Pilots of 450-class model helicopters tilt the rotor's swashplate with three small servos. They need a micro digital servo that turns its horn fast, holds it against the blades and fits frames already drilled for this size. Slack or a failed gear can cost the aircraft. It flies in dry weather under a canopy, with steady vibration and hard landings.

The buyer makes small precision metal components and wants to sell a finished servo. It cuts no gear teeth finer than module 0.3 and grinds no bore under 3 mm.

| Need | Target or limit |
|---|---|
| Volume | 10,000 a year |
| Frame (given) | opening 23.5 × 12.5 mm; four M2 screws on 28 × 7.2 mm |
| Horn (given) | 25-tooth, 5 mm spline; M2 centre screw |
| Overall size | at most 35 mm long, 34 mm high with shaft |
| Mass with lead | at most 24 g |
| Torque at 8.4 V | 1.03 N m for 0.5 s; 0.36 N m for a minute; 0.24 N m continuously |
| Working load | 3.5 kg pull at 10 mm radius |
| Unloaded speed at 8.4 V | 1000°/s |
| Controlled travel | at least 80° each way |
| Free play at the horn | at most 0.5° |
| Supply | 5.0 to 8.4 V; about 10 W at 0.36 N m; at most 4 A peak |
| Signal | 1520 µs neutral, 330 Hz |
| Lead | at least 200 mm; three-pin receiver plug, 2.54 mm pitch |
| Surrounding air | up to 40 °C |
| Factory cost | at most €30 |

The designer's answer:

## What reaches the output shaft

The frame opening sets a 23 × 12 mm body, with 0.25 mm free on each side. At 10 mm radius, 1.03 N m is a 103 N pull, and it bends the shaft as well as turning it. The 3.5 kg load is 34 N, or 0.34 N m, which takes nearly all of the one-minute torque.

The speed asks for 167 rpm at the output. With a small motor near 44,000 rpm, that leaves room for a reduction of about 220.

## A motor nearly as wide as the case

| Choice | Taken | Alternative | Why the alternative loses |
|---|---|---|---|
| Motor position | upright | lying along the case | 14.8 mm of motor and an 8.4 mm sensor make 23.2 mm, over the 23 mm case before any wall is added |
| Motor type | brushed coreless | brushless | needs a three-phase drive and rotor sensing, which work against the €30 aim |
| Reduction | four spur stages | three | wheels too wide, as worked out below |
| Case | aluminium | moulded nylon | the end stop sees about 260 MPa |
| Third wheel and last pinion | two pieces | one piece | no run-out for the hob beside the wheel |

The motor is 11.5 mm across. Its 11.54 mm bore would leave only 0.23 mm of wall, so a 3.2 mm window opens on each side.

The motor's rated 2.2 mN m at 1.2 A, through 220 to 1 at 76%, gives about 0.37 N m for 10 W. Limited to 3.5 A, it gives 6.33 mN m × 220 × 0.76 = 1.06 N m. The lower bush's friction takes about 0.01 and 0.02 N m of these, which leaves 0.36 and 1.04 N m at the horn. The peak needs a cold winding: with the 40% more resistance of hot copper, only 8.4 / (2.2 × 1.4) = 2.7 A can flow, for about 0.8 N m. At 1000°/s it turns at 36,750 rpm, below its unloaded 44,000.

## 220 to 1 in a room 10.8 mm wide

With three stages, a module 0.3 output wheel that filled the room would have 34 teeth, or 3.1 to 1 on an 11-tooth pinion. The other two stages would need 8.4 to 1 each. That is 76 teeth on a 9-tooth pinion, about 15 mm at module 0.2.

Four stages fit: 40/9 × 46/10 × 45/11 × 29/11 = 220. The first three are module 0.2, which the buyer cannot cut, so those gears are metal-injection moulded. The last is module 0.3 and hobbed. The last two stages have 25° teeth for thicker roots.

All axes lie in one row. The low gear and the high gear share the centre pin. The axis of the hat gear's pin is only 0.75 mm from the motor's, so it cannot go down into the deck. It stands in a bridge over the motor pinion, and the hat gear is hollow to cover that bridge with 0.2 mm of clearance all round.

## The last mesh and the shaft

At peak torque the output tooth force is 1.06 N m / 3.94 mm base radius = 269 N. Over the 2.5 mm face, the flank pressure is 0.418 × √(108 N/mm × 206,000 / 0.55 mm) ≈ 2,700 MPa. Notched tooth roots are estimated at 980 MPa. A 1.9 mm face would bring them to 980 × 2.5 / 1.9 = 1,290 MPa, past the 46 HRC steel's yield of about 1,250 MPa. With the wider face the centre pin spans 5.9 mm and sees an estimated 1,660 MPa. Peak torque is therefore no working load, and how many peaks the flanks and the pin survive is still open.

The high wheel runs in a neck of the output shaft, 0.1 mm from its 2.7 mm core. Torsion there is 16 × 1030 / (π × 2.7³) = 267 MPa. With bending and the notch, the R0.4 fillets are estimated at 800 MPa.

A 5 × 8 × 2 ball bearing sits above the gears and a 2 × 5 × 1.5 bronze bush below, 8.1 mm apart between centres. The tooth force puts about 138 N on the upper and 131 N on the lower. A 103 N pull at the spline's tip can add 166 and 63 N. The ball bearing's static rating is only about 120 N.

A ball bearing below would be rated at about 50 N, and the one-minute torque alone can put 194 × 0.36 / 1.03 = 68 N on it. The bush takes the peak's 194 N on the 1.3 mm between its chamfers, at 194 / (2 × 1.3) = 75 MPa, about a quarter of hard phosphor bronze's yield.

## Knowing and limiting the angle

The output's D-shaped tail turns a potentiometer directly, so gear play does not enter the measurement. Its track covers 220°, the stops allow 200° and the controller uses 180°. A 30° sector under the output wheel meets a 130° post on the deck. At a mean radius of 3.25 mm the force is 326 N on 1.4 × 0.9 mm, or about 260 MPa.

The board times the receiver's pulse, reads the potentiometer and drives a full bridge. A shunt lets it chop at 3.5 A and fall back to 0.8 A when the duty is used up.

## Three case pieces on four screws

The middle case holds the motor, pins, lower bush and potentiometer. The top case holds the upper bearing and the pin tips, and pilots on the deck with 0.02 mm a side. Each of these two has its bearing seat and round pin seats finished in one set-up, within a 0.02 mm zone. The end pin's tip enters a slot 0.1 mm longer than it is wide, so scatter in the pins' spacing cannot keep it out.

Five outside grooves add about a tenth to the side area, which is a small help with heat. At 0.24 N m the case can still reach about 40 + 80 = 120 °C, which burns fingers. A hot-surface sign is therefore laser-marked on both long sides of the top case, above the lugs, and the instructions must say to let the servo cool before it is touched.

| Pieces | Material | Process |
|---|---|---|
| Top case, middle case, cover | aluminium 6061-T6 | milled, black anodised |
| Motor pinion, low gear, hat gear, high wheel | steel 42CrMo4 | metal-injection moulded, hardened |
| High pinion | steel 16MnCr5 | turned, hobbed, case-hardened |
| Output gear | steel 42CrMo4 | moulded with its spline; wheel hobbed, journals ground |
| Lower bush | phosphor bronze | turned, bore reamed |
| Thrust shims | phosphor bronze | stamped |
| Control board | FR4 | etched, placed, reflowed |
| Insulating film | PET | die-cut |
| Grommet | NBR | compression-moulded |

Moulding needs tools, but 10,000 sets a year share them, and the fine teeth and the spline need no cutting. Gear bores are too small for the buyer to grind, so they are reamed before hardening. Motor, potentiometer, ball bearing, pins, screws and lead are bought.

## The lead and the loose wires

The three-core, 220 mm lead enters under the board through a grommet that the closed case squeezes. Two toes of the grommet press the board against the middle case, where two keys limit how far a pull on the lead can shift it. The potentiometer's three wires lie in a slack loop, so they can be soldered beside the case. No wire crosses a moving joint.

## Building it and opening it again

1. Press the pins and the lower bush into the middle case. Bond in the motor, with its pinion fitted, from below.
2. Fit a shim and the low gear, then the second shim and the hat gear.
3. Grease the lower bush's bore. Mesh the high gear sideways into the output's neck and lower both together. The upper bearing follows, over the spline.
4. Fit the top case. Solder the potentiometer and lead to the board, then bond the potentiometer in.
5. Solder the motor's terminals to the board, fit grommet and cover, and drive the four screws from below. Their patches hold the thread against vibration.

Removing the screws frees the top case for changing any gear but the motor pinion, which lies under the bridge. The bonded motor and potentiometer are not meant to be replaced.

## Check against the brief

| Target | Verdict |
|---|---|
| Volume | processes chosen for 10,000 a year; output rate to be tested |
| Frame | met: body 23 × 12 mm, hole pattern 28 × 7.2 mm; the 2.4 mm holes let all four M2 screws in, where 2.0 mm would leave them almost no play |
| Horn | met: 25 teeth, 4.9 mm over the tips for 5 mm horns, 3.3 mm proud, M2 thread |
| Size | met: 31.8 mm over lugs, 31.4 mm to shaft tip |
| Mass | not shown: 21.4 g for the pieces and about 2 g for the lead's cores make 23.4 g of the 24 g, without the board's components, solder and glue; to be weighed |
| 1.03 N m, 0.5 s | missed on rating: the motor gives it cold, but only about 0.8 N m hot; the upper bearing sees up to 304 N against about 120 N, and the centre pin an estimated 1,660 MPa |
| 0.36 N m, one minute | not shown: upper bearing up to 304 × 0.36 / 1.03 = 106 N against about 120 N, but the motor gives just 0.36 N m on an estimated 76%; efficiency to be measured, heat to be tested |
| 3.5 kg at 10 mm | not shown: the same bearing sees up to 304 × 0.34 / 1.03 = 100 N, but the last flanks see 2,700 × √(0.34 / 1.03) ≈ 1,550 MPa, more than 46 HRC steel stands for long; see step 2 |
| 0.24 N m continuous | upper bearing up to 71 N, within its 120 N; bearing life, heat and the wear of bush and teeth to be tested |
| 1000°/s | motor has 16% speed in hand; to be tested |
| Travel | met: 90° each way |
| Free play | missed: about 0.7° from the teeth, about 1° with bore play |
| Supply | 10 W and 3.5 A by calculation; to be tested |
| Signal | to be tested with the firmware |
| Lead | met: 220 mm, 2.54 mm plug |
| 40 °C air | to be tested: 0.8² × 2.2 Ω = 1.4 W, or 2.0 W with the 40% more resistance of hot copper, could warm the case by about 80 K in still air; NBR and acetal last only to about 100 °C, so the grommet and the potentiometer's hub need other materials |
| Vibration, hard landings | screws have locking patches; shocks from the blades on the last mesh and centre pin must be worked out, then shake and drop tests made |
| €30 | not costed; the brushed motor and moulded gears serve it, but parts and tools must be priced before release |

The play comes from gears that run freely at the scatter of their centres, and stays a miss until step 3 is done. The end stop works close to the aluminium's yield, which step 1 must mend. The case is unsealed, and its grooves break into the screw holes, so it must stay dry.

To do next; none of it is in the model that follows, and all three hold up its release:

1. Replace the upper ball bearing with a solid bronze bush too, which carries the peak's 138 × 1.13 / 1.06 + 166 = 313 N at 313 / (5 × 1.8) = 35 MPa, and raise the reduction by a tenth, to about 242: with both bushes' friction the gears must bring 1.13 N m, which would otherwise need 3.5 × 1.13 / 1.06 = 3.7 A of the motor's 3.8 A at stall. Work out which stage gives the tenth: a 10-tooth pinion on the hat gear would, but leaves only 0.23 mm of steel round its bore, against 0.33 mm with 11 teeth. Test the bushes' friction, wear and play, the peak with a hot winding, which would still give only about 0.8 N m and so needs at most 8.4 / (3.4 × 1.4) = 1.76 Ω cold at the same torque per ampere, the speed, with only 8% left in hand, and the end stop: at up to 260 × 1.13 / 1.06 = 277 MPa it passes the yield of 6061-T6, about 275 MPa, so the middle case needs 7075-T6.
2. Make the output gear of case-hardening steel too, and work out its flanks' life at the working load. Test the centre pin and the last mesh's flanks at peak. With the upper bush the pin comes to about 1,660 × 1.13 / 1.06 = 1,770 MPa, and the tooth roots to about 980 × 1.13 / 1.06 = 1,040 MPa.
3. Halve the horn's play of about 1°, of which the last mesh makes only about 0.4°: match the gears of the last two meshes to each case's measured centres, pick pins to fit the gear bores, which are too small to grind, and fit the bushes closely. Measure the play at the horn, as half of it is just the 0.5° limit.

design.py (build123d, millimetres) builds the pieces and their assembly, and ends with product, the parts list, where each made piece names the folder of its shop programs. Its other words: bodies: what moves as one, the first standing still; joins: how the copies of a body hold; joints: a tree, each at 0 in the pose drawn; stops: copies that meet at the end of a range; couples: gears, screws, belts and cables; cables: drawn only; order: each copy with the way it comes from, and how far; show: about six seconds of the product at work; set: formed after fitting; yearly: how many are made in a year; spec: the ratings, loads, sizes and flows of such a product; drives: what moves each axis; tools: tool points with their payload; tolerances: datums, sizes and fits that matter, by piece. Part 1 of 2:

FILE: design.py
"""Micro digital servo, 23 x 12 x 28.1: coreless motor, four spur stages, a ball bearing and a bronze bush, finned aluminium case."""

from math import acos, cos, degrees, pi, radians, sin, sqrt, tan
from typing import NamedTuple

from build123d import *


# ---------------------------------------------------------------- case
LENGTH, WIDTH, HEIGHT, CORNER_R = 23, 12, 28.1, 1
COVER_H, MIDDLE_H, DECK_H = 4.6, 14.1, 0.7
Z_JOINT = COVER_H + MIDDLE_H
Z_DECK = Z_JOINT + DECK_H
TOP_H = HEIGHT - Z_JOINT
EDGE, LEAD_IN = 0.1, 0.2  # broken edges at the seams; chamfers of seats and pilots
PILOT_PLAY = 0.02  # a side, between the case pieces
SCREW_X, SCREW_Y, SCREW_HOLE = 10.4, 4.9, 1.5
SCREW_D, SCREW_PITCH, SCREW_L, SCREW_HEAD_D, SCREW_HEAD_H = 1.4, 0.3, 20, 2, 0.5  # 1.5 diameters engage
SCREWS = [(sx * SCREW_X, sy * SCREW_Y) for sx in (-1, 1) for sy in (-1, 1)]

# ---------------------------------------------------------------- axes, in a row along x
OUTPUT_X = 5.85
CENTRE_X = OUTPUT_X - 6.1
END_X = CENTRE_X - 5.65
MOTOR_X = CENTRE_X - 4.9
TRAVEL = 100  # each way from neutral to the stops; the controller uses 90


# ---------------------------------------------------------------- gears
class Gear(NamedTuple):
    module: float
    teeth: int
    shift: float
    tip_d: float
    pressure_angle: float = 20


BACKLASH = 0.01  # off each gear's teeth
MOTOR_PINION, LOW_WHEEL = Gear(0.2, 9, 0.4, 2.32), Gear(0.2, 40, -0.6, 8.2)
LOW_PINION, HAT_WHEEL = Gear(0.2, 10, 0.4, 2.52), Gear(0.2, 46, -0.25, 9.5)
# The last two stages have 25 degree teeth, for stronger roots
HAT_PINION, HIGH_WHEEL = Gear(0.2, 11, 0.4, 2.72, 25), Gear(0.2, 45, -0.25, 9.3, 25)
HIGH_PINION, OUTPUT_WHEEL = Gear(0.3, 11, 0.3, 4.08, 25), Gear(0.3, 29, 0, 9.3, 25)  # hobbed at module 0.3
SPLINE = Gear(0.18, 25, 0.1, 4.9, 30)  # mates with 25T servo horns, 5 mm size
END_PLAY, PASSING = 0.05, 0.15  # under the top case; between gears that pass over each other
LOW_WHEEL_T, HAT_WHEEL_T, HIGH_WHEEL_T, OUTPUT_WHEEL_T = 0.6, 0.8, 1.2, 2.5
TIP_CHAMFER = 0.15  # on the tooth ends that slide into mesh
CROWN_D, CROWN_CHAMFER = 6.8, 0.3
CROWN_BORE, CROWN_T = 5.8, 0.7  # the hat is hollow over the bridge
SHIM_D, SHIM_BORE, SHIM_T = 3.4, 1.3, 0.1  # under the low gear and the hat gear
SPIGOT_D, STAKE_D, STAKE_MOUTH = 3.1, 3.3, 3.4  # the high pinion's shortened teeth key it in its wheel, and are staked over
SPIGOT_PRESS = 0.015  # on the soft spigot's tips and across each of its teeth
EASED_BORE, EASED_L = 1.23, 1.7  # the bore is wider inside the spigot, where press and stake close it
PIN_D, GEAR_BORE, PIN_PRESS = 1.2, 1.21, 0.01  # play and interference
BORE_POSITION = 0.04  # the zone of a moulded gear's bore, which is reamed in a nest on its teeth
Z_LOW_WHEEL = Z_DECK + SHIM_T
Z_HAT_WHEEL = Z_LOW_WHEEL + LOW_WHEEL_T + END_PLAY + PASSING
Z_HIGH_PINION = Z_HAT_WHEEL + HAT_WHEEL_T + PASSING
Z_HIGH_WHEEL = Z_HIGH_PINION + OUTPUT_WHEEL_T + PASSING
CROWN_H = Z_HIGH_WHEEL - PASSING - Z_HAT_WHEEL
Z_BRIDGE = Z_HAT_WHEEL + CROWN_H - CROWN_T - SHIM_T
Z_GEAR_TOPS, Z_PIN_TIPS = Z_HIGH_WHEEL + HIGH_WHEEL_T + PASSING, 26.8
CENTRE_PIN_L, END_PIN_L = 9, 5.5  # each is pressed 1.6 deep
LOW_GEAR_H, HAT_GEAR_H, HIGH_PINION_H = Z_HIGH_PINION - Z_LOW_WHEEL, Z_GEAR_TOPS - Z_HAT_WHEEL, Z_GEAR_TOPS - Z_HIGH_PINION
SPIGOT_AT = Z_HIGH_WHEEL - Z_HIGH_PINION
MOTOR_PINION_H, SHAFT_PRESS = 1.5, 0.02  # the hub is tempered ductile, and yields onto the shaft as a brass one does
PINION_BORE_BAND = 0.015  # over size at most, after tempering
Z_MOTOR_PINION = Z_LOW_WHEEL + LOW_WHEEL_T - MOTOR_PINION_H

# ---------------------------------------------------------------- output shaft, from the lower bearing up
UPPER_BEARING, LOWER_BEARING = (5, 8, 2), (2, 5, 1.5)  # MR85 and a bronze bush: bore, outside, width
JOURNAL_PLAY, SEAT_PRESS, SEAT_PLAY = 0.005, 0.006, 0.01  # in the inner ring, and twice that in the bush; round the bush and the outer ring
SEAT_MOUTH_D, Z_OUTPUT = 5.1, Z_DECK - 0.3  # the lower bearing lies sunk in the deck
RECESS_R, RECESS_W, RECESS_SPAN = 2.1, 2, 170  # in a shallow recess, which stops short of the post
OUTPUT_H, TAIL_L = 12.3, 2.8
FOOT_D, COLLAR_D, COLLAR_T = 2.7, 5.6, 0.2  # shoulders for the bush and the inner ring
NECK_D, NECK_R = 2.7, 0.4  # ground; the high wheel runs in the neck, whose fillets take 800 MPa in a stall
WHEEL_AT, COLLAR_AT = Z_HIGH_PINION - Z_OUTPUT, Z_GEAR_TOPS - Z_OUTPUT
Z_UPPER_BEARING = Z_GEAR_TOPS + COLLAR_T
SPLINE_L, SPLINE_CHAMFER, SPLINE_RUN_OUT = 3.9, 0.45, 0.85
HORN_SCREW_D, HORN_SCREW_PITCH, HORN_THREAD_L, HORN_HOLE_L = 2, 0.4, 3.6, 4.4
FLAT_AT, FLAT_L, HUB_PRESS = 0.5, 1.1, 0.04  # the tail's D-shaped end sits tight in the potentiometer's plastic hub
STOP_R, STOP_ANGLE, STOP_SPAN, STOP_H = 3.95, 210, 30, 1  # a sector under the wheel, which passes over the low wheel

# ---------------------------------------------------------------- middle case
DECK_INSET, DECK_SCALLOP_R, DECK_BLEND_R, DECK_BEVEL = 0.6, 1.4, 1.2, 30
GROOVES, GROOVE_W, GROOVE_PITCH, GROOVE_DEPTH, GROOVE_AT = 5, 1, 2, 0.4, 2.8
GROOVE_GAP, SAW_R = 6.8, 3  # the grooves run out on either side of the window, with the saw's radius
GROOVE_BOW = 0.15  # their floor swells by this much over the motor
WINDOW_W, Z_WINDOW = 3.2, 2.4
MOTOR_D, MOTOR_BORE, Z_MOTOR_FACE = 11.5, 11.54, 17.7
BAY_END, BAY_W, BAY_R, Z_BAY_ROOF = 10.3, 8.6, 2, 16.1  # room for potentiometer and wires
BRIDGE_D, BRIDGE_GAP = 5.4, 0.15  # carries the end pin over the motor pinion
PINION_ROOM_D, Z_PINION_ROOM = 3.2, 20.3
POST_RADII, POST_H = (SEAT_MOUTH_D / 2, STOP_R), 1.75  # the stop sector meets its ends, with 260 MPa in a stall
POST_SPAN = 360 - 2 * TRAVEL - STOP_SPAN
TONGUE_X, TONGUE_L, TONGUE_H = 4.8, 6, 1.7  # they pilot the cover, and the board bears on their ends
KEY_L, KEY_R, KEY_H, KEY_PLAY = 2, 0.4, 0.7, 0.1  # a key on each tongue lies in a notch of the board
POT_SEAT_D, PEG_HOLE, PEG_HOLE_L, PEG_AT = 4.2, 1.5, 1, 3.3  # a peg each clocks motor and potentiometer

# ---------------------------------------------------------------- top case, from its joint face up
LUG_SPAN, LUG_AT, LUG_T, LUG_R = 31.8, 0.9, 1.2, 2
LUG_HOLES, LUG_HOLE_D, LUG_SLOT_W = (28, 7.2), 2.4, 2.5  # M2 mounting screws, frame opening 23.5 x 12.5
SHOULDER_H, PAD_H, PAD_W, BOSS_D = 7.2, 8.5, 9.9, 8.8
BRIGHT_EDGE, PAD_BEVEL = 0.4, 30  # chamfers cut after anodising; the steeper one clears the boss
SLOPE_X, SLOPE_ANGLE = -6.9, 14
CEILING = Z_GEAR_TOPS + END_PLAY - Z_JOINT
SEAT_TOP = Z_UPPER_BEARING + UPPER_BEARING[2] + END_PLAY - Z_JOINT
SEAT_RELIEF_D, SEAT_RELIEF_H, SHAFT_HOLE = 6.6, 0.2, 5.2  # clears the inner ring
PIN_SEAT_TOP, PIN_SEAT_D = Z_PIN_TIPS + END_PLAY - Z_JOINT, PIN_D + SEAT_PLAY
PIN_SLOT = 0.1  # the end pin's seat is this much longer along the row of axes, so that both pins always go in
SEAT_POSITION = 0.02  # the zone of pin and bearing seats, which each case piece has finished in one set-up
UPPER_SEAT_D = UPPER_BEARING[1] + SEAT_PLAY
TAPPED_L, TAP_HOLE_L = 3, 4

# ---------------------------------------------------------------- bottom cover and electrics
RELIEF_R, RELIEF_H = 1.25, 0.8
COVER_WALL, COVER_FLOOR, LEDGE_W = 0.8, 0.5, 0.7
TONGUE_SPAN = WIDTH - 2 * (COVER_WALL + PILOT_PLAY)
BOARD_T, BOARD_W, BOARD_ENDS, BOARD_CORNER = 0.8, 9.8, (-10, 9.6), 2.2
Z_BOARD = COVER_H - TONGUE_H - BOARD_T
Z_LEDGE = Z_BOARD - PASSING  # the ledge catches the board in a knock
FILM_L, FILM_W, FILM_R, FILM_T = 17.5, 8.4, 2, 0.125
CAN_L, CAN_EDGE_R, CAP_D = 13.7, 0.6, 11.2
CAN_BORE, WINDING_DS, MAGNET_D = 10.4, (8.8, 10), 8.4
SHAFT_D, TERMINAL_Y, TERMINAL_D, TERMINAL_HOLE = 0.8, 3.4, 0.7, 0.9
POT_D, POT_H, POT_HUB_D, POT_TAG_PITCH, POT_TAG_X, POT_TAG_L = 8.4, 3, 3.2, 1.5, -3, 1.5
POT_WIRE_D, POT_WIRE_HOLE, POT_PADS = 0.5, 0.6, (4.8, -3.1)
SLACK_AT, SLACK_R = 5.6, 2.8  # its 25 mm wires lie in a loop in the bay, so that the board is soldered beside the case
CORE_D, Z_LEAD = 1.1, 1.5  # the lead comes in under the board
LEAD_PADS_X, LEAD_PITCH, LEAD_HOLE = 7.9, 1.6, 0.8  # and is soldered through it
GROMMET_W, GROMMET_SQUEEZE = 4.6, 0.2  # flush outside; cover and middle case each squeeze it onto the lead
FLANGE_W, FLANGE_T, POCKET_L, POCKET_R = 6.6, 1, 2.7, 1.1  # its flange lies in a pocket behind the wall
TOE_L, TOE_W, TOE_SQUEEZE = 0.9, 1.2, 0.1  # its two toes press the board against the tongues
PLUG_L, PLUG_W, PLUG_T, PLUG_PITCH = 14, 7.9, 2.7, 2.54  # mates with JR receiver sockets
COIL_AT, COIL_R, COIL_STEP, COIL_QUARTERS = (8.5, 22.5), 6, 1.3, 12  # the 220 mm lead lies coiled behind the case

UP = (Align.CENTER, Align.CENTER, Align.MIN)


def level(z):
    return Plane.XY.offset(z)


def polar(r, angle):
    return r * cos(radians(angle)), r * sin(radians(angle))


def rim_at(part, z):
    """The outer edges of the flat faces at height z."""
    faces = [f for f in part.faces().filter_by(Plane.XY) if abs(f.center().Z - z) < 1e-6]
    return [e for f in faces for e in f.outer_wire().edges()]


def half_section(points):
    """A face in the XZ plane from (diameter, z) corners, to revolve about z."""
    with BuildSketch(Plane.XZ) as section:
        Polygon(*[(d / 2, z) for d, z in points], align=None)
    return section.sketch


def toothed_blank(gear, z, height, below=False):
    """The round that a gear's teeth stand in, from z up, with its tips chamfered above, and below if asked."""
    with BuildPart() as blank:
        with Locations((0, 0, z)):
            Cylinder(gear.tip_d / 2, height, align=UP)
        chamfer(rim_at(blank, z + height) + (rim_at(blank, z) if below else []), TIP_CHAMFER)
    return blank.part


def lead_in(bore, z, size=EDGE):
    """The double cone that chamfers a bore's mouth at height z, from either side."""
    with BuildPart() as cone:
        revolve(half_section([(0, z - size), (bore, z - size), (bore + 2 * size, z), (bore, z + size), (0, z + size)]), Axis.Z)
    return cone.part


def root_d(gear):
    return gear.module * (gear.teeth + 2 * gear.shift - 2.5)


def tooth_gaps(gear, z, gap_on_x=False, thinning=BACKLASH):
    """The gaps between a gear's involute teeth, with rounded roots, at height z. A tooth or a gap lies on +x."""
    alpha = radians(gear.pressure_angle)
    pitch_r = gear.module * gear.teeth / 2
    base_r, root_r, outer_r = pitch_r * cos(alpha), root_d(gear) / 2, gear.tip_d / 2 + 0.01
    thickness = gear.module * (pi / 2 + 2 * gear.shift * tan(alpha)) - thinning

    def flank(r, side):
        roll = acos(min(base_r / r, 1))
        half_tooth = thickness / (2 * pitch_r) + tan(alpha) - alpha - tan(roll) + roll
        return polar(r, side * degrees(pi / gear.teeth - half_tooth))

    start_r = max(base_r, root_r + gear.module / 4)
    with BuildSketch() as gap:
        with BuildLine():
            for side in (-1, 1):
                ThreePointArc(*[flank(r, side) for r in (start_r, 0.6 * start_r + 0.4 * outer_r, outer_r)])
            ThreePointArc(flank(start_r, -1), (root_r, 0), flank(start_r, 1))
            Polyline(flank(outer_r, -1), (outer_r + gear.module, 0), flank(outer_r, 1))
        make_face()
    with BuildSketch(level(z)) as gaps:
        with PolarLocations(0, gear.teeth, start_angle=0 if gap_on_x else 180 / gear.teeth):
            add(gap.sketch)
    return gaps.sketch


def scalloped(inset, scallop_r, blend_r):
    """The case's outline, drawn in by inset and led round the four screws."""
    with BuildSketch() as outline:
        Rectangle(LENGTH - 2 * inset, WIDTH - 2 * inset)
        with Locations(*SCREWS):
            Circle(scallop_r, mode=Mode.SUBTRACT)
        fillet(outline.vertices(), blend_r)
    return outline.sketch


def deck_outline(play=0):
    return scalloped(DECK_INSET - play, DECK_SCALLOP_R - play, DECK_BLEND_R + play)


def cover_room(inset=0):
    return scalloped(COVER_WALL + inset, DECK_SCALLOP_R + inset, DECK_BLEND_R)


def motor_seat():
    """The motor nearly fills the case's width: its bore opens into a window on either side."""
    with BuildSketch() as seat:
        with Locations((MOTOR_X, 0)):
            Circle(MOTOR_BORE / 2)
            Rectangle(WINDOW_W, WIDTH + 2)
    return seat.sketch


def groove_run_outs():
    """Where the saw's centre stops, left and right of the window."""
    run_out = sqrt(SAW_R**2 - (SAW_R - GROOVE_DEPTH) ** 2)
    return MOTOR_X - GROOVE_GAP / 2 - run_out, MOTOR_X + GROOVE_GAP / 2 + run_out


def groove_outline():
    left, right = groove_run_outs()
    with BuildSketch() as groove:
        Rectangle(LENGTH + 2, WIDTH + 2)
        RectangleRounded(LENGTH - 2 * GROOVE_DEPTH, WIDTH - 2 * GROOVE_DEPTH, CORNER_R, mode=Mode.SUBTRACT)
        with BuildLine():
            x, y = GROOVE_DEPTH - LENGTH / 2, WIDTH / 2 - GROOVE_DEPTH - CORNER_R
            ThreePointArc((x, -y), (x - GROOVE_BOW, 0), (x, y))
            Line((x, y), (x, -y))
        make_face(mode=Mode.SUBTRACT)
        with Locations(((left + right) / 2, 0)):
            Rectangle(right - left, WIDTH + 2, mode=Mode.SUBTRACT)
        with Locations(*[(x, side * (WIDTH / 2 - GROOVE_DEPTH + SAW_R)) for x in (left, right) for side in (-1, 1)]):
            Circle(SAW_R)
    return groove.sketch


def bridge_outline():
    with BuildSketch() as bridge:
        with Locations((END_X, 0)):
            Circle(BRIDGE_D / 2)
        with Locations((CENTRE_X, 0)):
            Circle(LOW_WHEEL.tip_d / 2 + BRIDGE_GAP, mode=Mode.SUBTRACT)
    return bridge.sketch


def sector(x, radii, middle, span):
    """Part of a ring about (x, 0), span degrees wide."""
    ends = [middle + side * span / 2 for side in (-1, 1)]
    with BuildSketch() as part_ring:
        with BuildLine():
            for r in radii:
                CenterArc((x, 0), r, ends[0], span)
            for angle in ends:
                Line(*[Vector(x, 0) + Vector(*polar(r, angle)) for r in radii])
        make_face()
    return part_ring.sketch


def post_outline():
    return sector(OUTPUT_X, POST_RADII, STOP_ANGLE - 180, POST_SPAN)


def recess_arc():
    with BuildLine() as arc:
        CenterArc((OUTPUT_X, 0), RECESS_R, STOP_ANGLE - RECESS_SPAN / 2, RECESS_SPAN)
    return arc.edge()


def pin_seats():
    """Place, mouth and floor of each."""
    return (END_X, Z_BRIDGE, Z_PIN_TIPS - END_PIN_L), (CENTRE_X, Z_DECK, Z_MOTOR_FACE)


def tail_flat():
    """What the flat takes off the output's tail, with a lead-in like the tail's own."""
    end, shoulder = -TAIL_L, FLAT_L - TAIL_L
    with BuildPart() as waste:
        with BuildSketch(Plane.XZ):
            Polygon((FLAT_AT - LEAD_IN, end), (FOOT_D, end), (FOOT_D, shoulder), (FLAT_AT, shoulder), (FLAT_AT, end + LEAD_IN), align=None)
        extrude(amount=FOOT_D, both=True)
    return waste.part


def lug_outline():
    with BuildSketch() as lugs:
        RectangleRounded(LUG_SPAN, WIDTH, LUG_R)
        with GridLocations(LUG_SPAN, 0, 2, 1):
            SlotCenterToCenter(LUG_SPAN - LUG_HOLES[0], LUG_SLOT_W, mode=Mode.SUBTRACT)
    return lugs.sketch


def pad_outline():
    with BuildSketch() as pad:
        with Locations(((END_X + OUTPUT_X) / 2, 0)):
            SlotCenterToCenter(OUTPUT_X - END_X, PAD_W)
    return pad.sketch


def end_pin_slot():
    with BuildSketch() as slot:
        with Locations((END_X, 0)):
            SlotCenterToCenter(PIN_SLOT, PIN_SEAT_D)
    return slot.sketch


def key_outlines():
    width = (TONGUE_SPAN - BAY_W) / 2
    with BuildSketch() as keys:
        with Locations((TONGUE_X, 0)), GridLocations(0, BAY_W + width, 1, 2):
            RectangleRounded(KEY_L, width, KEY_R)
    return keys.sketch


def grommet_pocket():
    with BuildSketch() as pocket:
        with Locations((LENGTH / 2 - COVER_WALL - POCKET_L / 2, 0)):
            RectangleRounded(POCKET_L, FLANGE_W, POCKET_R)
    return pocket.sketch


def board_outline(inset=0):
    with BuildSketch() as board:
        with Locations((sum(BOARD_ENDS) / 2, 0)):
            Rectangle(BOARD_ENDS[1] - BOARD_ENDS[0] - 2 * inset, BOARD_W - 2 * inset)
        chamfer(board.vertices(), BOARD_CORNER - inset / 2)
        with Locations((TONGUE_X, 0)), GridLocations(0, BAY_W + KEY_L, 1, 2):
            notch = KEY_L + 2 * (KEY_PLAY + inset)
            RectangleRounded(notch, notch, KEY_R + KEY_PLAY + inset, mode=Mode.SUBTRACT)
    return board.sketch


# ================================================================ case
def make_middle_case():
    deck = MIDDLE_H + DECK_H
    with BuildPart() as case:
        with BuildSketch():
            RectangleRounded(LENGTH, WIDTH, CORNER_R)
        extrude(amount=MIDDLE_H)
        chamfer(rim_at(case, 0) + rim_at(case, MIDDLE_H), EDGE)
        # gear deck, which pilots the top case, with bridge and stop post
        extrude(level(MIDDLE_H) * deck_outline(), DECK_H, dir=(0, 0, 1))
        chamfer(rim_at(case, deck), LEAD_IN * tan(radians(DECK_BEVEL)), LEAD_IN, reference=case.faces().sort_by(Axis.Z)[-1])
        extrude(level(deck) * bridge_outline(), Z_BRIDGE - Z_DECK, dir=(0, 0, 1))
        extrude(level(deck) * post_outline(), POST_H, dir=(0, 0, 1))
        # tongues that pilot the cover
        with Locations((TONGUE_X, 0, -TONGUE_H)):
            Box(TONGUE_L, TONGUE_SPAN, TONGUE_H, align=UP)
        # motor seat and bay
        extrude(motor_seat(), Z_MOTOR_FACE - COVER_H, dir=(0, 0, 1), mode=Mode.SUBTRACT)
        with BuildSketch(level(-TONGUE_H)):
            with Locations(((MOTOR_X + BAY_END) / 2, 0)):
                RectangleRounded(BAY_END - MOTOR_X, BAY_W, BAY_R)
        extrude(amount=Z_BAY_ROOF - COVER_H + TONGUE_H, mode=Mode.SUBTRACT)
        # keys for the board; room for the motor pinion; holes for the pegs
        extrude(level(-TONGUE_H) * key_outlines(), KEY_H, dir=(0, 0, -1))
        chamfer(rim_at(case, -TONGUE_H - KEY_H), LEAD_IN)
        with Locations((MOTOR_X, 0)):
            Cylinder(PINION_ROOM_D / 2, Z_PINION_ROOM - COVER_H, align=UP, mode=Mode.SUBTRACT)
        with Locations((OUTPUT_X, -PEG_AT, Z_BAY_ROOF - COVER_H), (MOTOR_X - PEG_AT, 0, Z_MOTOR_FACE - COVER_H)):
            Cylinder(PEG_HOLE / 2, PEG_HOLE_L, align=UP, mode=Mode.SUBTRACT)
        # seats of bearing, potentiometer and pins; the centre pin's goes right through the deck
        with Locations((OUTPUT_X, 0, deck)):
            CounterBoreHole(POT_SEAT_D / 2, (LOWER_BEARING[1] - SEAT_PRESS) / 2, Z_DECK - Z_OUTPUT + LOWER_BEARING[2])
            Hole(SEAT_MOUTH_D / 2, Z_DECK - Z_OUTPUT)
        with BuildSketch(level(deck)):
            SlotArc(recess_arc(), RECESS_W)
        extrude(amount=Z_OUTPUT - Z_DECK, mode=Mode.SUBTRACT)
        for x, mouth, floor in pin_seats():
            with Locations((x, 0, -COVER_H)):
                add(lead_in(PIN_D - PIN_PRESS, mouth), mode=Mode.SUBTRACT)
            with Locations((x, 0, floor - COVER_H)):
                Cylinder((PIN_D - PIN_PRESS) / 2, mouth - floor, align=UP, mode=Mode.SUBTRACT)
        with Locations(*SCREWS):
            Hole(SCREW_HOLE / 2)
        # cooling grooves
        for k in range(GROOVES):
            extrude(level(GROOVE_AT + k * GROOVE_PITCH) * groove_outline(), GROOVE_W, dir=(0, 0, 1), mode=Mode.SUBTRACT)
    return case.part


def make_top_case():
    with BuildPart() as case:
        with BuildSketch():
            RectangleRounded(LENGTH, WIDTH, CORNER_R)
        extrude(amount=SHOULDER_H)
        chamfer(rim_at(case, 0), EDGE)
        chamfer(rim_at(case, SHOULDER_H), BRIGHT_EDGE)
        # raised pad over the pin tips, sloping off at the motor end
        extrude(level(SHOULDER_H) * pad_outline(), PAD_H - BRIGHT_EDGE - SHOULDER_H, dir=(0, 0, 1))
        extrude(level(PAD_H - BRIGHT_EDGE) * pad_outline(), BRIGHT_EDGE, taper=PAD_BEVEL)
        with BuildSketch(Plane.XZ):
            run = LENGTH / 2 + SLOPE_X
            Polygon((SLOPE_X, PAD_H), (SLOPE_X - run, PAD_H), (SLOPE_X - run, PAD_H - run * tan(radians(SLOPE_ANGLE))), align=None)
        extrude(amount=PAD_W / 2 + 0.1, both=True, mode=Mode.SUBTRACT)
        # bearing boss
        with Locations((OUTPUT_X, 0, PAD_H)):
            Cylinder(BOSS_D / 2, TOP_H - PAD_H, align=UP)
        chamfer(rim_at(case, TOP_H), BRIGHT_EDGE)
        # mounting lugs
        with BuildSketch(level(LUG_AT)):
            add(lug_outline())
            with GridLocations(*LUG_HOLES, 2, 2):
                Circle(LUG_HOLE_D / 2, mode=Mode.SUBTRACT)
        extrude(amount=LUG_T)
        # gear room, bearing seat, pin seats, tapped holes
        extrude(deck_outline(PILOT_PLAY), CEILING, dir=(0, 0, 1), mode=Mode.SUBTRACT)
        chamfer(case.faces().sort_by(Axis.Z)[0].inner_wires()[0].edges(), EDGE)
        with Locations((OUTPUT_X, 0)):
            for d, top in ((UPPER_SEAT_D, SEAT_TOP), (SEAT_RELIEF_D, SEAT_TOP + SEAT_RELIEF_H), (SHAFT_HOLE, TOP_H)):
                Cylinder(d / 2, top, align=UP, mode=Mode.SUBTRACT)
        with Locations((OUTPUT_X, 0, CEILING)):
            Cone(UPPER_SEAT_D / 2 + LEAD_IN, UPPER_SEAT_D / 2, LEAD_IN, align=UP, mode=Mode.SUBTRACT)
        with Locations((CENTRE_X, 0, CEILING)):
            Cylinder(PIN_SEAT_D / 2, PIN_SEAT_TOP - CEILING, align=UP, mode=Mode.SUBTRACT)
        extrude(level(CEILING) * end_pin_slot(), PIN_SEAT_TOP - CEILING, dir=(0, 0, 1), mode=Mode.SUBTRACT)
        mouths = case.edges().filter_by_position(Axis.Z, CEILING - 1e-6, CEILING + 1e-6)
        chamfer([e for e in mouths if any(abs(e.center() - Vector(x, 0, CEILING)) < PIN_SEAT_D for x in (CENTRE_X, END_X))], EDGE)
        with Locations(*SCREWS):
            Cylinder(SCREW_D / 2, TAPPED_L, align=UP, mode=Mode.SUBTRACT)
            Cylinder((SCREW_D - SCREW_PITCH) / 2, TAP_HOLE_L, align=UP, mode=Mode.SUBTRACT)
    return case.part


def make_bottom_cover():
    with BuildPart() as cover:
        with BuildSketch():
            RectangleRounded(LENGTH, WIDTH, CORNER_R)
        extrude(amount=COVER_H)
        chamfer(rim_at(cover, 0) + rim_at(cover, COVER_H), EDGE)
        # room for the board, with a lead-in for the tongues and a ledge under its rim
        extrude(level(Z_LEDGE) * cover_room(), COVER_H, dir=(0, 0, 1), mode=Mode.SUBTRACT)
        chamfer(cover.faces().sort_by(Axis.Z)[-1].inner_wires()[0].edges(), EDGE)
        extrude(level(COVER_FLOOR) * cover_room(LEDGE_W), COVER_H, dir=(0, 0, 1), mode=Mode.SUBTRACT)
        extrude(level(Z_WINDOW) * motor_seat(), COVER_H, dir=(0, 0, 1), mode=Mode.SUBTRACT)
        # pocket and notch for the grommet
        extrude(level(COVER_FLOOR) * grommet_pocket(), COVER_H, dir=(0, 0, 1), mode=Mode.SUBTRACT)
        with Locations((LENGTH / 2, 0, COVER_FLOOR)):
            Box(4 * COVER_WALL, GROMMET_W, COVER_H, align=UP, mode=Mode.SUBTRACT)
        # corners relieved for the screw heads
        with BuildSketch():
            with GridLocations(2 * (SCREW_X + RELIEF_R), 2 * (SCREW_Y + RELIEF_R), 2, 2):
                RectangleRounded(4 * RELIEF_R, 4 * RELIEF_R, RELIEF_R)
        extrude(amount=RELIEF_H, mode=Mode.SUBTRACT)
        with Locations(*SCREWS):
            Hole(SCREW_HOLE / 2)
    return cover.part


# ================================================================ gears
def make_motor_pinion():
    with BuildPart() as pinion:
        add(toothed_blank(MOTOR_PINION, 0, MOTOR_PINION_H))
        extrude(tooth_gaps(MOTOR_PINION, 0), MOTOR_PINION_H, mode=Mode.SUBTRACT)
        Hole((SHAFT_D - SHAFT_PRESS) / 2)
        add(lead_in(SHAFT_D - SHAFT_PRESS, 0), mode=Mode.SUBTRACT)
    return pinion.part


def make_low_gear():
    with BuildPart() as gear:
        add(toothed_blank(LOW_WHEEL, 0, LOW_WHEEL_T))
        extrude(tooth_gaps(LOW_WHEEL, 0, gap_on_x=True), LOW_WHEEL_T, mode=Mode.SUBTRACT)
        add(toothed_blank(LOW_PINION, 0, LOW_GEAR_H))
        extrude(tooth_gaps(LOW_PINION, LOW_WHEEL_T, gap_on_x=True), LOW_GEAR_H, mode=Mode.SUBTRACT)
        Hole(GEAR_BORE / 2)
        add(lead_in(GEAR_BORE, 0), mode=Mode.SUBTRACT)
    return gear.part


def make_hat_gear():
    roof = CROWN_H - CROWN_T
    with BuildPart() as gear:
        add(toothed_blank(HAT_WHEEL, 0, HAT_WHEEL_T))
        extrude(tooth_gaps(HAT_WHEEL, 0), HAT_WHEEL_T, mode=Mode.SUBTRACT)
        Cylinder(CROWN_D / 2, CROWN_H, align=UP)
        chamfer(rim_at(gear, CROWN_H), CROWN_CHAMFER)
        add(toothed_blank(HAT_PINION, CROWN_H, HAT_GEAR_H - CROWN_H))
        extrude(tooth_gaps(HAT_PINION, CROWN_H), HAT_GEAR_H, mode=Mode.SUBTRACT)
        Cylinder(CROWN_BORE / 2, roof, align=UP, mode=Mode.SUBTRACT)
        Hole(GEAR_BORE / 2)
        add([lead_in(GEAR_BORE, z) for z in (roof, HAT_GEAR_H)], mode=Mode.SUBTRACT)
    return gear.part


def make_high_wheel():
    socket_root = root_d(HIGH_PINION) - EDGE
    with BuildPart() as wheel:
        add(toothed_blank(HIGH_WHEEL, 0, HIGH_WHEEL_T, below=True))
        extrude(tooth_gaps(HIGH_WHEEL, 0), HIGH_WHEEL_T, mode=Mode.SUBTRACT)
        # toothed socket, countersunk for the stake
        with BuildSketch():
            Circle((SPIGOT_D - SPIGOT_PRESS) / 2)
            add(tooth_gaps(HIGH_PINION, 0, thinning=BACKLASH + SPIGOT_PRESS), mode=Mode.SUBTRACT)
        extrude(amount=HIGH_WHEEL_T, mode=Mode.SUBTRACT)
        add(lead_in(socket_root, HIGH_WHEEL_T, (STAKE_MOUTH - socket_root) / 2), mode=Mode.SUBTRACT)
    return wheel.part


def make_high_pinion():
    """As staked: the spigot's teeth are spread into the wheel's countersink."""
    mouth, flare, crest = SPIGOT_AT + HIGH_WHEEL_T, (STAKE_MOUTH - SPIGOT_D) / 2, (STAKE_MOUTH - STAKE_D) / 2
    with BuildPart() as pinion:
        revolve(half_section([
            (0, 0), (HIGH_PINION.tip_d - 2 * TIP_CHAMFER, 0), (HIGH_PINION.tip_d, TIP_CHAMFER), (HIGH_PINION.tip_d, SPIGOT_AT),
            (SPIGOT_D, SPIGOT_AT), (SPIGOT_D, mouth - flare), (STAKE_D, mouth - crest), (STAKE_D, mouth + crest),
            (SPIGOT_D, HIGH_PINION_H), (0, HIGH_PINION_H),
        ]), Axis.Z)
        extrude(tooth_gaps(HIGH_PINION, 0), HIGH_PINION_H, mode=Mode.SUBTRACT)
        with Locations((0, 0, HIGH_PINION_H)):
            CounterBoreHole(GEAR_BORE / 2, EASED_BORE / 2, EASED_L)
        add([lead_in(GEAR_BORE, z) for z in (0, HIGH_PINION_H)], mode=Mode.SUBTRACT)
    return pinion.part


def make_output_gear():
    lower, upper = LOWER_BEARING[0] - JOURNAL_PLAY, UPPER_BEARING[0] - JOURNAL_PLAY
    wheel_top, seat, spline_at = WHEEL_AT + OUTPUT_WHEEL_T, COLLAR_AT + COLLAR_T, OUTPUT_H - SPLINE_L
    with BuildPart() as gear:
        revolve(half_section([
            (0, -TAIL_L), (lower - 2 * LEAD_IN, -TAIL_L), (lower, LEAD_IN - TAIL_L), (lower, 0), (FOOT_D, 0), (FOOT_D, WHEEL_AT),
            (NECK_D, wheel_top), (NECK_D, COLLAR_AT), (COLLAR_D, COLLAR_AT), (COLLAR_D, seat), (upper, seat), (upper, spline_at - LEAD_IN),
            (SPLINE.tip_d, spline_at), (SPLINE.tip_d, OUTPUT_H - SPLINE_CHAMFER), (SPLINE.tip_d - 2 * SPLINE_CHAMFER, OUTPUT_H), (0, OUTPUT_H),
        ]), Axis.Z)
        add(toothed_blank(OUTPUT_WHEEL, WHEEL_AT, OUTPUT_WHEEL_T, below=True))
        circles = gear.edges().filter_by(GeomType.CIRCLE).filter_by_position(Axis.Z, wheel_top - EDGE, COLLAR_AT + EDGE)
        fillet([e for e in circles if abs(e.radius - NECK_D / 2) < 1e-6], NECK_R)
        extrude(tooth_gaps(OUTPUT_WHEEL, WHEEL_AT), OUTPUT_WHEEL_T, mode=Mode.SUBTRACT)
        # spline, its grooves running out at the foot
        extrude(tooth_gaps(SPLINE, spline_at), SPLINE_L, mode=Mode.SUBTRACT)
        with BuildSketch(Plane.XZ):
            with BuildLine():
                foot, root = (SPLINE.tip_d / 2 - BACKLASH, spline_at), (root_d(SPLINE) / 2 - BACKLASH, spline_at + SPLINE_RUN_OUT)
                TangentArc(root, foot, tangent=(0.1, -1))
                Polyline(foot, (root[0], spline_at), root)
            make_face()
        revolve(axis=Axis.Z)
        with Locations((0, 0, OUTPUT_H)):
            CounterSinkHole(HORN_SCREW_D / 2, HORN_SCREW_D / 2 + EDGE, HORN_THREAD_L, 90)
            Hole((HORN_SCREW_D - HORN_SCREW_PITCH) / 2, HORN_HOLE_L)
        add(tail_flat(), mode=Mode.SUBTRACT)
        extrude(level(WHEEL_AT) * sector(0, (FOOT_D / 2 - EDGE, STOP_R), STOP_ANGLE, STOP_SPAN), STOP_H, dir=(0, 0, -1))
    return gear.part


def make_thrust_shim():
    with BuildPart() as shim:
        Cylinder(SHIM_D / 2, SHIM_T, align=UP)
        Hole(SHIM_BORE / 2)
    return shim.part


def make_lower_bush():
    bore, outside, width = LOWER_BEARING
    with BuildPart() as bush:
        Cylinder(outside / 2, width, align=UP)
        Hole((bore + JOURNAL_PLAY) / 2)
        chamfer(bush.edges().filter_by(GeomType.CIRCLE), EDGE)
    return bush.part


# ================================================================ board, film, grommet
def make_control_board():
    with BuildPart() as board:
        extrude(board_outline(), BOARD_T, dir=(0, 0, 1))
        with Locations((MOTOR_X, -TERMINAL_Y), (MOTOR_X, TERMINAL_Y)):
            Hole(TERMINAL_HOLE / 2)
        with Locations(POT_PADS), GridLocations(POT_TAG_PITCH, 0, 3, 1):
            Hole(POT_WIRE_HOLE / 2)
        with Locations((LEAD_PADS_X, 0)), GridLocations(0, LEAD_PITCH, 1, 3):
            Hole(LEAD_HOLE / 2)
    return board.part


def make_insulating_film():
    with BuildPart() as film:
        with BuildSketch():
            RectangleRounded(FILM_L, FILM_W, FILM_R)
        extrude(amount=FILM_T)
    return film.part


def lead_slot():
    with BuildSketch(Plane.YZ) as slot:
        SlotOverall(3 * CORE_D + 0.1, CORE_D)
    return slot.sketch


def make_grommet():
    """Along x from the case's outer face, about the lead; the waist lies in the cover's notch."""
    bottom, back = COVER_FLOOR - GROMMET_SQUEEZE - Z_LEAD, -COVER_WALL - FLANGE_T
    with BuildPart() as grommet:
        with BuildSketch(level(bottom)):
            with Locations((-LENGTH / 2, 0)):
                add(grommet_pocket())
            split(bisect_by=Plane.YZ.offset(back))
            with Locations((back, 0)):
                Rectangle(-back - EDGE, GROMMET_W, align=(Align.MIN, Align.CENTER))
        extrude(amount=COVER_H - COVER_FLOOR + 2 * GROMMET_SQUEEZE)
        with BuildSketch(level(bottom)):
            with Locations((back - TOE_L / 2, 0)), GridLocations(0, FLANGE_W - TOE_W - 2 * EDGE, 1, 2):
                Rectangle(TOE_L, TOE_W)
        extrude(amount=Z_BOARD + TOE_SQUEEZE - Z_LEAD - bottom)
        extrude(lead_slot(), back, mode=Mode.SUBTRACT)
    return grommet.part


# ================================================================ bought parts
def needle(length):
    with BuildPart() as pin:
        Cylinder(PIN_D / 2, length, align=UP)
        chamfer(pin.edges().filter_by(GeomType.CIRCLE), EDGE)
    return pin.part


def peg():
    with BuildPart() as stud:
        Cylinder(PEG_HOLE / 2 - 0.03, 0.7, align=UP)
        chamfer(rim_at(stud, 0.7), LEAD_IN)
    return stud.part


def make_centre_pin():
    return needle(CENTRE_PIN_L)


def make_end_pin():
    return needle(END_PIN_L)


def make_case_screw():
    with BuildPart() as screw:
        Cylinder(SCREW_HEAD_D / 2, SCREW_HEAD_H, align=UP)
        fillet(rim_at(screw, SCREW_HEAD_H), 0.2)
        with Locations((0, 0, -SCREW_L)):
            Cylinder(SCREW_D / 2, SCREW_L, align=UP)
        chamfer(rim_at(screw, -SCREW_L), LEAD_IN)
        with BuildSketch(level(SCREW_HEAD_H)):
            Rectangle(1.3, 0.35)
            Rectangle(0.35, 1.3)
        extrude(amount=-0.4, mode=Mode.SUBTRACT)
    return screw.part


def bearing_ring(size, outer, balls):
    # One ring of an open ball bearing. Balls and cage are drawn fast to the outer one
    bore, outside, width = size
    pitch_r, depth = (bore + outside) / 4, (outside - bore) / 2
    ball_r, land = 0.27 * depth, 0.28 * depth
    radii = (outside / 2 - land, outside / 2) if outer else (bore / 2, bore / 2 + land)
    with BuildPart() as ring:
        with BuildSketch(Plane.XZ) as section:
            with Locations((sum(radii) / 2, width / 2)):
                Rectangle(land, width)
            chamfer(section.vertices(), 0.08)
            with Locations((pitch_r, width / 2)):
                Circle(ball_r + (-0.02 if outer else 0.01), mode=Mode.SUBTRACT)
        revolve(axis=Axis.Z)
        if outer:
            with BuildSketch(level(width / 2)):
                Circle(pitch_r + ball_r / 3)
                Circle(pitch_r - ball_r / 3, mode=Mode.SUBTRACT)
            extrude(amount=ball_r / 2, both=True)
            with Locations((0, 0, width / 2)), PolarLocations(pitch_r, balls, start_angle=10):
                Sphere(ball_r)
    return ring.part


def make_upper_bearing_outer():
    return bearing_ring(UPPER_BEARING, True, 11)


def make_upper_bearing_inner():
    return bearing_ring(UPPER_BEARING, False, 11)


def make_motor_can():
    # Steel shell with its front face at z = 0
    bore = SHAFT_D + 0.03
    with BuildPart() as can:
        revolve(half_section([
            (bore, 0.4), (3, 0.4), (3, 0), (MOTOR_D, 0), (MOTOR_D, -CAN_L), (CAN_BORE, -CAN_L), (CAN_BORE, -0.8),
            (MAGNET_D, -0.8), (MAGNET_D, -10.9), (bore, -10.9),
        ]), Axis.Z)
        fillet(rim_at(can, 0), CAN_EDGE_R)
        with Locations((-PEG_AT, 0)):
            add(peg())
    return can.part


def make_motor_cap():
    # Brush cap; its two terminals reach through the board, and its open rear bush lets an anvil back the shaft
    seat, bore = Z_BOARD + BOARD_T - Z_MOTOR_FACE, SHAFT_D + 0.03
    with BuildPart() as cap:
        revolve(half_section([
            (bore, seat), (CAP_D, seat), (CAP_D, -CAN_L), (CAN_BORE, -CAN_L), (CAN_BORE, 1 - CAN_L), (4, 1 - CAN_L),
            (4, 0.8 + seat), (bore, 0.8 + seat),
        ]), Axis.Z)
        with Locations((0, -TERMINAL_Y, seat - 1.2), (0, TERMINAL_Y, seat - 1.2)):
            Cylinder(TERMINAL_D / 2, 1.2, align=UP)
    return cap.part


def make_motor_rotor():
    # Shaft, commutator and the ironless cup winding
    tip, (inner, outer) = Z_MOTOR_PINION + MOTOR_PINION_H - Z_MOTOR_FACE, WINDING_DS
    with BuildPart() as rotor:
        revolve(half_section([
            (0, tip), (SHAFT_D - 0.2, tip), (SHAFT_D, tip - 0.1), (SHAFT_D, -11), (3, -11), (3, -11.3), (inner, -11.3), (inner, -1.2),
            (outer, -1.2), (outer, -12.2), (2, -12.2), (2, -13.9), (SHAFT_D, -13.9), (SHAFT_D, -14.6), (0, -14.6),
        ]), Axis.Z)
    return rotor.part


def make_pot_case():
    # The mounting face is at z = 0; a pilot centres it and a peg clocks it
    with BuildPart() as case:
        revolve(half_section([
            (0, -POT_H), (POT_D, -POT_H), (POT_D, 0), (POT_SEAT_D - 0.04, 0), (POT_SEAT_D - 0.04, 0.6), (POT_SEAT_D - 0.4, 0.8),
            (POT_HUB_D + 0.03, 0.8), (POT_HUB_D + 0.03, -1), (7, -1), (7, -2.2), (0, -2.2),
        ]), Axis.Z)
        with Locations((0, -PEG_AT)):
            add(peg())
        with Locations((POT_TAG_X, 0, -POT_H - POT_TAG_L)), GridLocations(0, POT_TAG_PITCH, 1, 3):
            Box(0.3, 0.8, POT_TAG_L, align=UP)
    return case.part


def make_pot_rotor():
    # Wiper disc and the hub with its D-shaped socket
    floor = Z_OUTPUT - TAIL_L - EDGE - Z_BAY_ROOF
    top = floor + FLAT_L
    with BuildPart() as rotor:
        revolve(half_section([(0, -2.15), (6.6, -2.15), (6.6, -1.05), (POT_HUB_D, -1.05), (POT_HUB_D, top), (0, top)]), Axis.Z)
        with BuildSketch(level(floor)):
            Circle((LOWER_BEARING[0] - JOURNAL_PLAY - HUB_PRESS) / 2)
            split(bisect_by=Plane.YZ.offset(FLAT_AT - HUB_PRESS / 2), keep=Keep.BOTTOM)
        extrude(amount=FLAT_L, mode=Mode.SUBTRACT)
        chamfer(rotor.faces().sort_by(Axis.Z)[-1].inner_wires()[0].edges(), EDGE)
    return rotor.part


def make_plug():
    # Along x from the wire end; two bevelled edges key it
    # Its three crimped contacts are left out
    with BuildPart() as plug:
        Box(PLUG_L, PLUG_W, PLUG_T, align=(Align.MIN, Align.CENTER, Align.MIN))
        chamfer(plug.edges().filter_by(Axis.X).group_by(Axis.Z)[0], 0.6)
        with Locations((0, 0, PLUG_T / 2)), GridLocations(0, PLUG_PITCH, 1, 3):
            Box(8, 1.6, 1.6, mode=Mode.SUBTRACT)
        with Locations((PLUG_L, 0, PLUG_T / 2)), GridLocations(0, PLUG_PITCH, 1, 3):
            Box(12, 0.9, 0.9, mode=Mode.SUBTRACT)
        with Locations((6, 0, PLUG_T)), GridLocations(0, PLUG_PITCH, 1, 3):
            Box(3, 1.5, 0.8, mode=Mode.SUBTRACT)
    return plug.part

# ================================================================ assembly
PLUG_AT = (-1, WIDTH / 2 + 0.6, PLUG_W / 2)

if __name__ == "__main__":
    screw, shim = make_case_screw(), make_thrust_shim()
    assembly = Compound(children=[
        Location((0, 0, COVER_H)) * make_middle_case(),  # Middle case-1
        Location((0, 0, Z_JOINT)) * make_top_case(),  # Top case-1
        Location((0, 0, 0)) * make_bottom_cover(),  # Bottom cover-1
        *[Location((x, y, RELIEF_H), (180, 0, 0)) * screw for x, y in SCREWS],  # Case screw
        Location((MOTOR_X, 0, Z_MOTOR_FACE)) * make_motor_can(),  # Motor can-1
        Location((MOTOR_X, 0, Z_MOTOR_FACE)) * make_motor_cap(),  # Motor cap-1
        Location((MOTOR_X, 0, Z_MOTOR_FACE)) * make_motor_rotor(),  # Motor rotor-1
        Location((MOTOR_X, 0, Z_MOTOR_PINION)) * make_motor_pinion(),  # Motor pinion-1
        Location((CENTRE_X, 0, Z_PIN_TIPS - CENTRE_PIN_L)) * make_centre_pin(),  # Centre pin-1
        Location((END_X, 0, Z_PIN_TIPS - END_PIN_L)) * make_end_pin(),  # End pin-1
        *[Location(at) * shim for at in ((CENTRE_X, 0, Z_DECK), (END_X, 0, Z_BRIDGE))],  # Thrust shim
        Location((CENTRE_X, 0, Z_LOW_WHEEL)) * make_low_gear(),  # Low gear-1
        Location((END_X, 0, Z_HAT_WHEEL)) * make_hat_gear(),  # Hat gear-1
        Location((CENTRE_X, 0, Z_HIGH_WHEEL)) * make_high_wheel(),  # High wheel-1
        Location((CENTRE_X, 0, Z_HIGH_PINION)) * make_high_pinion(),  # High pinion-1
        Location((OUTPUT_X, 0, Z_OUTPUT)) * make_output_gear(),  # Output gear-1
        Location((OUTPUT_X, 0, Z_UPPER_BEARING)) * make_upper_bearing_outer(),  # Upper bearing outer-1
        Location((OUTPUT_X, 0, Z_UPPER_BEARING)) * make_upper_bearing_inner(),  # Upper bearing inner-1
        Location((OUTPUT_X, 0, Z_OUTPUT - LOWER_BEARING[2])) * make_lower_bush(),  # Lower bush-1
        Location((OUTPUT_X, 0, Z_BAY_ROOF)) * make_pot_case(),  # Pot case-1
        Location((OUTPUT_X, 0, Z_BAY_ROOF)) * make_pot_rotor(),  # Pot rotor-1
        Location((0, 0, Z_BOARD)) * make_control_board(),  # Control board-1
        Location((0, 0, COVER_FLOOR)) * make_insulating_film(),  # Insulating film-1
        Location((LENGTH / 2, 0, Z_LEAD)) * make_grommet(),  # Grommet-1
        Location(PLUG_AT, (-90, 0, 0)) * make_plug(),  # Plug-1
    ])


def lead_core(k):
    """Core k = -1, 0, 1 of the flat lead: from its hole in the board through the grommet, on edge over the coil, round it outward, into the plug."""
    y, (cx, cy), floor, over = k * CORE_D, COIL_AT, (1.5 + k) * CORE_D, (5 + k) * CORE_D
    points = [
        ([LEAD_PADS_X, k * LEAD_PITCH, Z_BOARD - CORE_D / 2], [1, 0, 0]), ([BOARD_ENDS[1], y, Z_LEAD], [1, 0, 0]), ([LENGTH / 2 + 1, y, Z_LEAD], [1, 0, 0]),
        ([LENGTH / 2 + 5.5 - 0.6 * y, 5, Z_LEAD + 1 + 0.8 * y], [0, 1, 0.2]), ([cx + COIL_R + 2, cy - 9, over], [-0.3, 1, 0]),
        ([cx + COIL_R, cy, over], [0, 1, 0]), ([cx, cy + COIL_R, (floor + over) / 2], [-1, 0, -0.3]),
    ]
    for quarter in range(COIL_QUARTERS + 1):
        angle = 180 + 90 * quarter
        dx, dy = polar(COIL_R + COIL_STEP * quarter / 4, angle)
        points.append(([cx + dx, cy + dy, floor], [*polar(1, angle + 90), 0]))
    mouth = [PLUG_AT[0], PLUG_AT[1] + PLUG_T / 2, PLUG_AT[2] + k * PLUG_PITCH]
    points += [([mouth[0] - 5, mouth[1] + 5, (floor + mouth[2]) / 2], [0, -1, 0]), (mouth, [1, 0, 0]), ([mouth[0] + 4, *mouth[1:]], [1, 0, 0])]
    return [["case", at, way] for at, way in points]


def pot_wire(k):
    """Wire k = -1, 0, 1 of the potentiometer: from its tag once round the bay and into its hole in the board."""
    tag = Z_BAY_ROOF - POT_H - POT_TAG_L
    points = [([OUTPUT_X + POT_TAG_X, k * POT_TAG_PITCH, tag], [0, 0, -1])]
    for quarter in range(4):
        angle = 270 + 90 * quarter
        dx, dy = polar(SLACK_R, angle)
        points.append(([SLACK_AT + dx, dy, tag - 2.4 - 0.9 * quarter - 0.7 * k], [*polar(1, angle + 90), -0.2]))
    points.append(([POT_PADS[0] - k * POT_TAG_PITCH, POT_PADS[1], Z_BOARD + BOARD_T], [0, 0, -1]))
    return [["case", at, way] for at, way in points]


def hinge(name, x, **more):
    return {"name": name, "type": "hinge", "on": "case", "moves": name, "at": [x, 0, Z_DECK], "axis": [0, 0, 1], **more}


def mesh(follows, drive, pinion, wheel, between):
    return {"follows": follows, "drive": drive, "ratio": -wheel.teeth / pinion.teeth, "between": between}


def gear_seats(joint_z, seats):
    """A case piece's seats, each (x, diameter, z), placed from its joint face, its bearing seat and its first pin seat."""
    walls = [[x - d / 2, 0, z] for x, d, z in seats]
    return {
        "general": "ISO 2768-mK", "datums": [[0, (WIDTH - DECK_INSET) / 2, joint_z], *walls[:2]],
        "features": [{"at": at, "position": SEAT_POSITION} for at in walls],
    }


def gear_bore(gear, face, z, gap_on_x=False, **more):
    """A moulded gear's bore at height z, placed from its underside and from its teeth, which are face wide."""
    tip = polar(gear.tip_d / 2, 180 / gear.teeth if gap_on_x else 0)
    return {
        "general": "ISO 2768-mK", "datums": [[root_d(gear) / 2 - EDGE, 0, 0], [*tip, face / 2]],
        "features": [{"at": [0, 0, z], "position": BORE_POSITION, **more}],
    }


MOTOR = "coreless DC motor 11.5 x 15, rated 8.4 V 1.2 A 2.2 mNm, 44000 rpm unloaded, 2.2 ohms, 6.9 mNm and 3.8 A at stall"
POT = "rotary potentiometer 8 mm, 5 kOhm, 220 degrees, for a 2 mm D shaft"
# The case pieces are tumbled and anodised. Grooves and top chamfers are then cut bright, and the top case's
# hot-surface signs laser-marked; the finish names only the black
CASE = {"material": "aluminium 6061-T6", "finish": "black anodised"}
GEAR = {"material": "alloy steel 42CrMo4", "finish": "steel"}
PIN = {"material": "bearing steel 100Cr6", "finish": "steel"}
ABOVE, BELOW = [0, 0, 1], [0, 0, -1]

product = {
    "name": "Micro digital servo with finned aluminium case",
    "yearly": 10000,
    "pieces": {
        "Middle case": {"folder": "middle_case", **CASE},
        "Top case": {"folder": "top_case", **CASE},
        "Bottom cover": {"folder": "bottom_cover", **CASE},
        "Motor pinion": {"folder": "motor_pinion", **GEAR},
        "Low gear": {"folder": "low_gear", **GEAR},
        "Hat gear": {"folder": "hat_gear", **GEAR},
        "High wheel": {"folder": "high_wheel", **GEAR},
        "High pinion": {"folder": "high_pinion", **GEAR, "material": "case-hardening steel 16MnCr5", "set": True},
        "Output gear": {"folder": "output_gear", **GEAR},
        "Thrust shim": {"folder": "thrust_shim", "material": "phosphor bronze", "finish": "bronze"},
        "Lower bush": {"folder": "lower_bush", "material": "phosphor bronze", "finish": "bronze"},
        "Control board": {"folder": "control_board", "material": "FR4", "finish": "green plastic"},
        "Insulating film": {"folder": "insulating_film", "material": "PET", "finish": "#b8862b plastic"},
        "Grommet": {"folder": "grommet", "material": "rubber NBR", "finish": "black rubber"},
        "Case screw": {
            "bought": "cross-recess pan head screw M1.4x20, head 2 x 0.5, with thread-locking patch", "material": "stainless steel 304", "finish": "steel",
            "threads": [{"male": True, "d": SCREW_D, "pitch": SCREW_PITCH, "from": [0, 0, 6 - SCREW_L], "to": [0, 0, -SCREW_L]}],
        },
        "Centre pin": {"bought": "hardened ground dowel pin 1.2x9", **PIN},
        "End pin": {"bought": "hardened ground dowel pin 1.2x5.5", **PIN},
        "Upper bearing outer": {"bought": "ball bearing MR85 open 5x8x2", **PIN},
        "Upper bearing inner": {"bought": "ball bearing MR85 open 5x8x2", **PIN},
        "Motor can": {"bought": MOTOR, "material": "steel DC01", "finish": "nickel", "grams": 6.2},
        "Motor cap": {"bought": MOTOR, "material": "PBT-GF30", "finish": "black plastic", "grams": 0.4},
        "Motor rotor": {"bought": MOTOR, "material": "copper", "finish": "copper", "grams": 1.1},
        "Pot case": {"bought": POT, "material": "PBT-GF30", "finish": "#2f6b4a plastic", "grams": 0.35},
        "Pot rotor": {"bought": POT, "material": "acetal (POM)", "finish": "white plastic", "grams": 0.15},
        "Plug": {"bought": "JR servo plug for supply and signal, 3 pins, 2.54 mm, 8.4 V, 3 A and 5 A peak", "material": "PA6", "finish": "black plastic", "grams": 0.5},
    },
    "bodies": {
        "case": ["Middle case-1"],
        "output": ["Output gear-1", "Upper bearing inner-1", "Pot rotor-1"],
        "high gear": ["High wheel-1", "High pinion-1"],
        "hat gear": ["Hat gear-1"],
        "low gear": ["Low gear-1"],
        "rotor": ["Motor rotor-1", "Motor pinion-1"],
    },
    "joins": [
        ["Motor pinion-1", "Motor rotor-1", "press"],
        ["High pinion-1", "High wheel-1", "stake"],  # pressed in on its teeth first
        ["Pot rotor-1", "Output gear-1", "press"],
        ["Centre pin-1", "Middle case-1", "press"],
        ["End pin-1", "Middle case-1", "press"],
        ["Lower bush-1", "Middle case-1", "press"],
        ["Motor can-1", "Middle case-1", "glue"],
        ["Pot case-1", "Middle case-1", "glue"],
        ["Control board-1", "Motor cap-1", "solder"],  # to the two brass terminals, drawn as part of the cap
        ["Insulating film-1", "Bottom cover-1", "glue"],  # self-adhesive
    ],
    "joints": [
        hinge("output", OUTPUT_X, range=[-TRAVEL, TRAVEL]),
        hinge("high gear", CENTRE_X),
        hinge("hat gear", END_X),
        hinge("low gear", CENTRE_X),
        hinge("rotor", MOTOR_X),
    ],
    "stops": [{"joint": "output", "at": side * TRAVEL, "between": ["Output gear-1", "Middle case-1"]} for side in (-1, 1)],
    "couples": [  # 220 to 1 in all
        mesh("high gear", "output", HIGH_PINION, OUTPUT_WHEEL, ["High pinion-1", "Output gear-1"]),
        mesh("hat gear", "high gear", HAT_PINION, HIGH_WHEEL, ["Hat gear-1", "High wheel-1"]),
        mesh("low gear", "hat gear", LOW_PINION, HAT_WHEEL, ["Low gear-1", "Hat gear-1"]),
        mesh("rotor", "low gear", MOTOR_PINION, LOW_WHEEL, ["Motor pinion-1", "Low gear-1"]),
    ],
    # The controller limits the motor to 3.5 A and 6.33 mNm: x 220 x 0.76, less the lower bush's friction, gives 1.04 N m with a cold winding.
    # Its rated 2.2 mNm gives 0.36.
    # Unloaded it turns 60 degrees in 0.08 s at 5 V; at 8.4 V the controller holds it to 0.06 s.
    # Duty: the peak for half a second, the rated torque for a minute, and 0.24 N m for good.
    "drives": [{"joint": "output", "by": ["Motor can-1", "Motor rotor-1"], "rated": 0.36, "peak": 1.03, "speed": 1000, "brake": False}],
    "tools": [{"on": "Output gear-1", "at": [OUTPUT_X, 0, Z_OUTPUT + OUTPUT_H], "payload_kg": 3.5}],
    # Supply: 5.0 to 8.4 V, 3.5 A peak, from the receiver through the plug and the lead's brown and red cores to holes J1 of the board.
    # 3.3 V, 50 mA: regulator U1 on the board, for the controller U2, the shunt's amplifier U4 and the potentiometer.
    # Command: pulses of 1520 us at neutral, 330 Hz, on the orange core to U2.
    # Motor: full bridge Q1 to Q4, its high side on gate driver U3; the two terminals are soldered straight into the board.
    # Overload: U2 reads shunt R1 through U4 at 0.8 V an ampere, chops at 3.5 A, sums the winding's heat and falls back to 0.8 A when the duty is used up.
    # Potentiometer: three wires to holes RV1, the wiper to U2's converter.
    # There is no brake, fan or stop button: the drive stops when the plug is pulled.
    "cables": [
        *[{"d": CORE_D, "finish": colour, "through": lead_core(k)} for k, colour in ((-1, "brown plastic"), (0, "red plastic"), (1, "orange plastic"))],
        *[{"d": POT_WIRE_D, "finish": colour, "through": pot_wire(k)} for k, colour in ((-1, "red plastic"), (0, "yellow plastic"), (1, "black plastic"))],
    ],
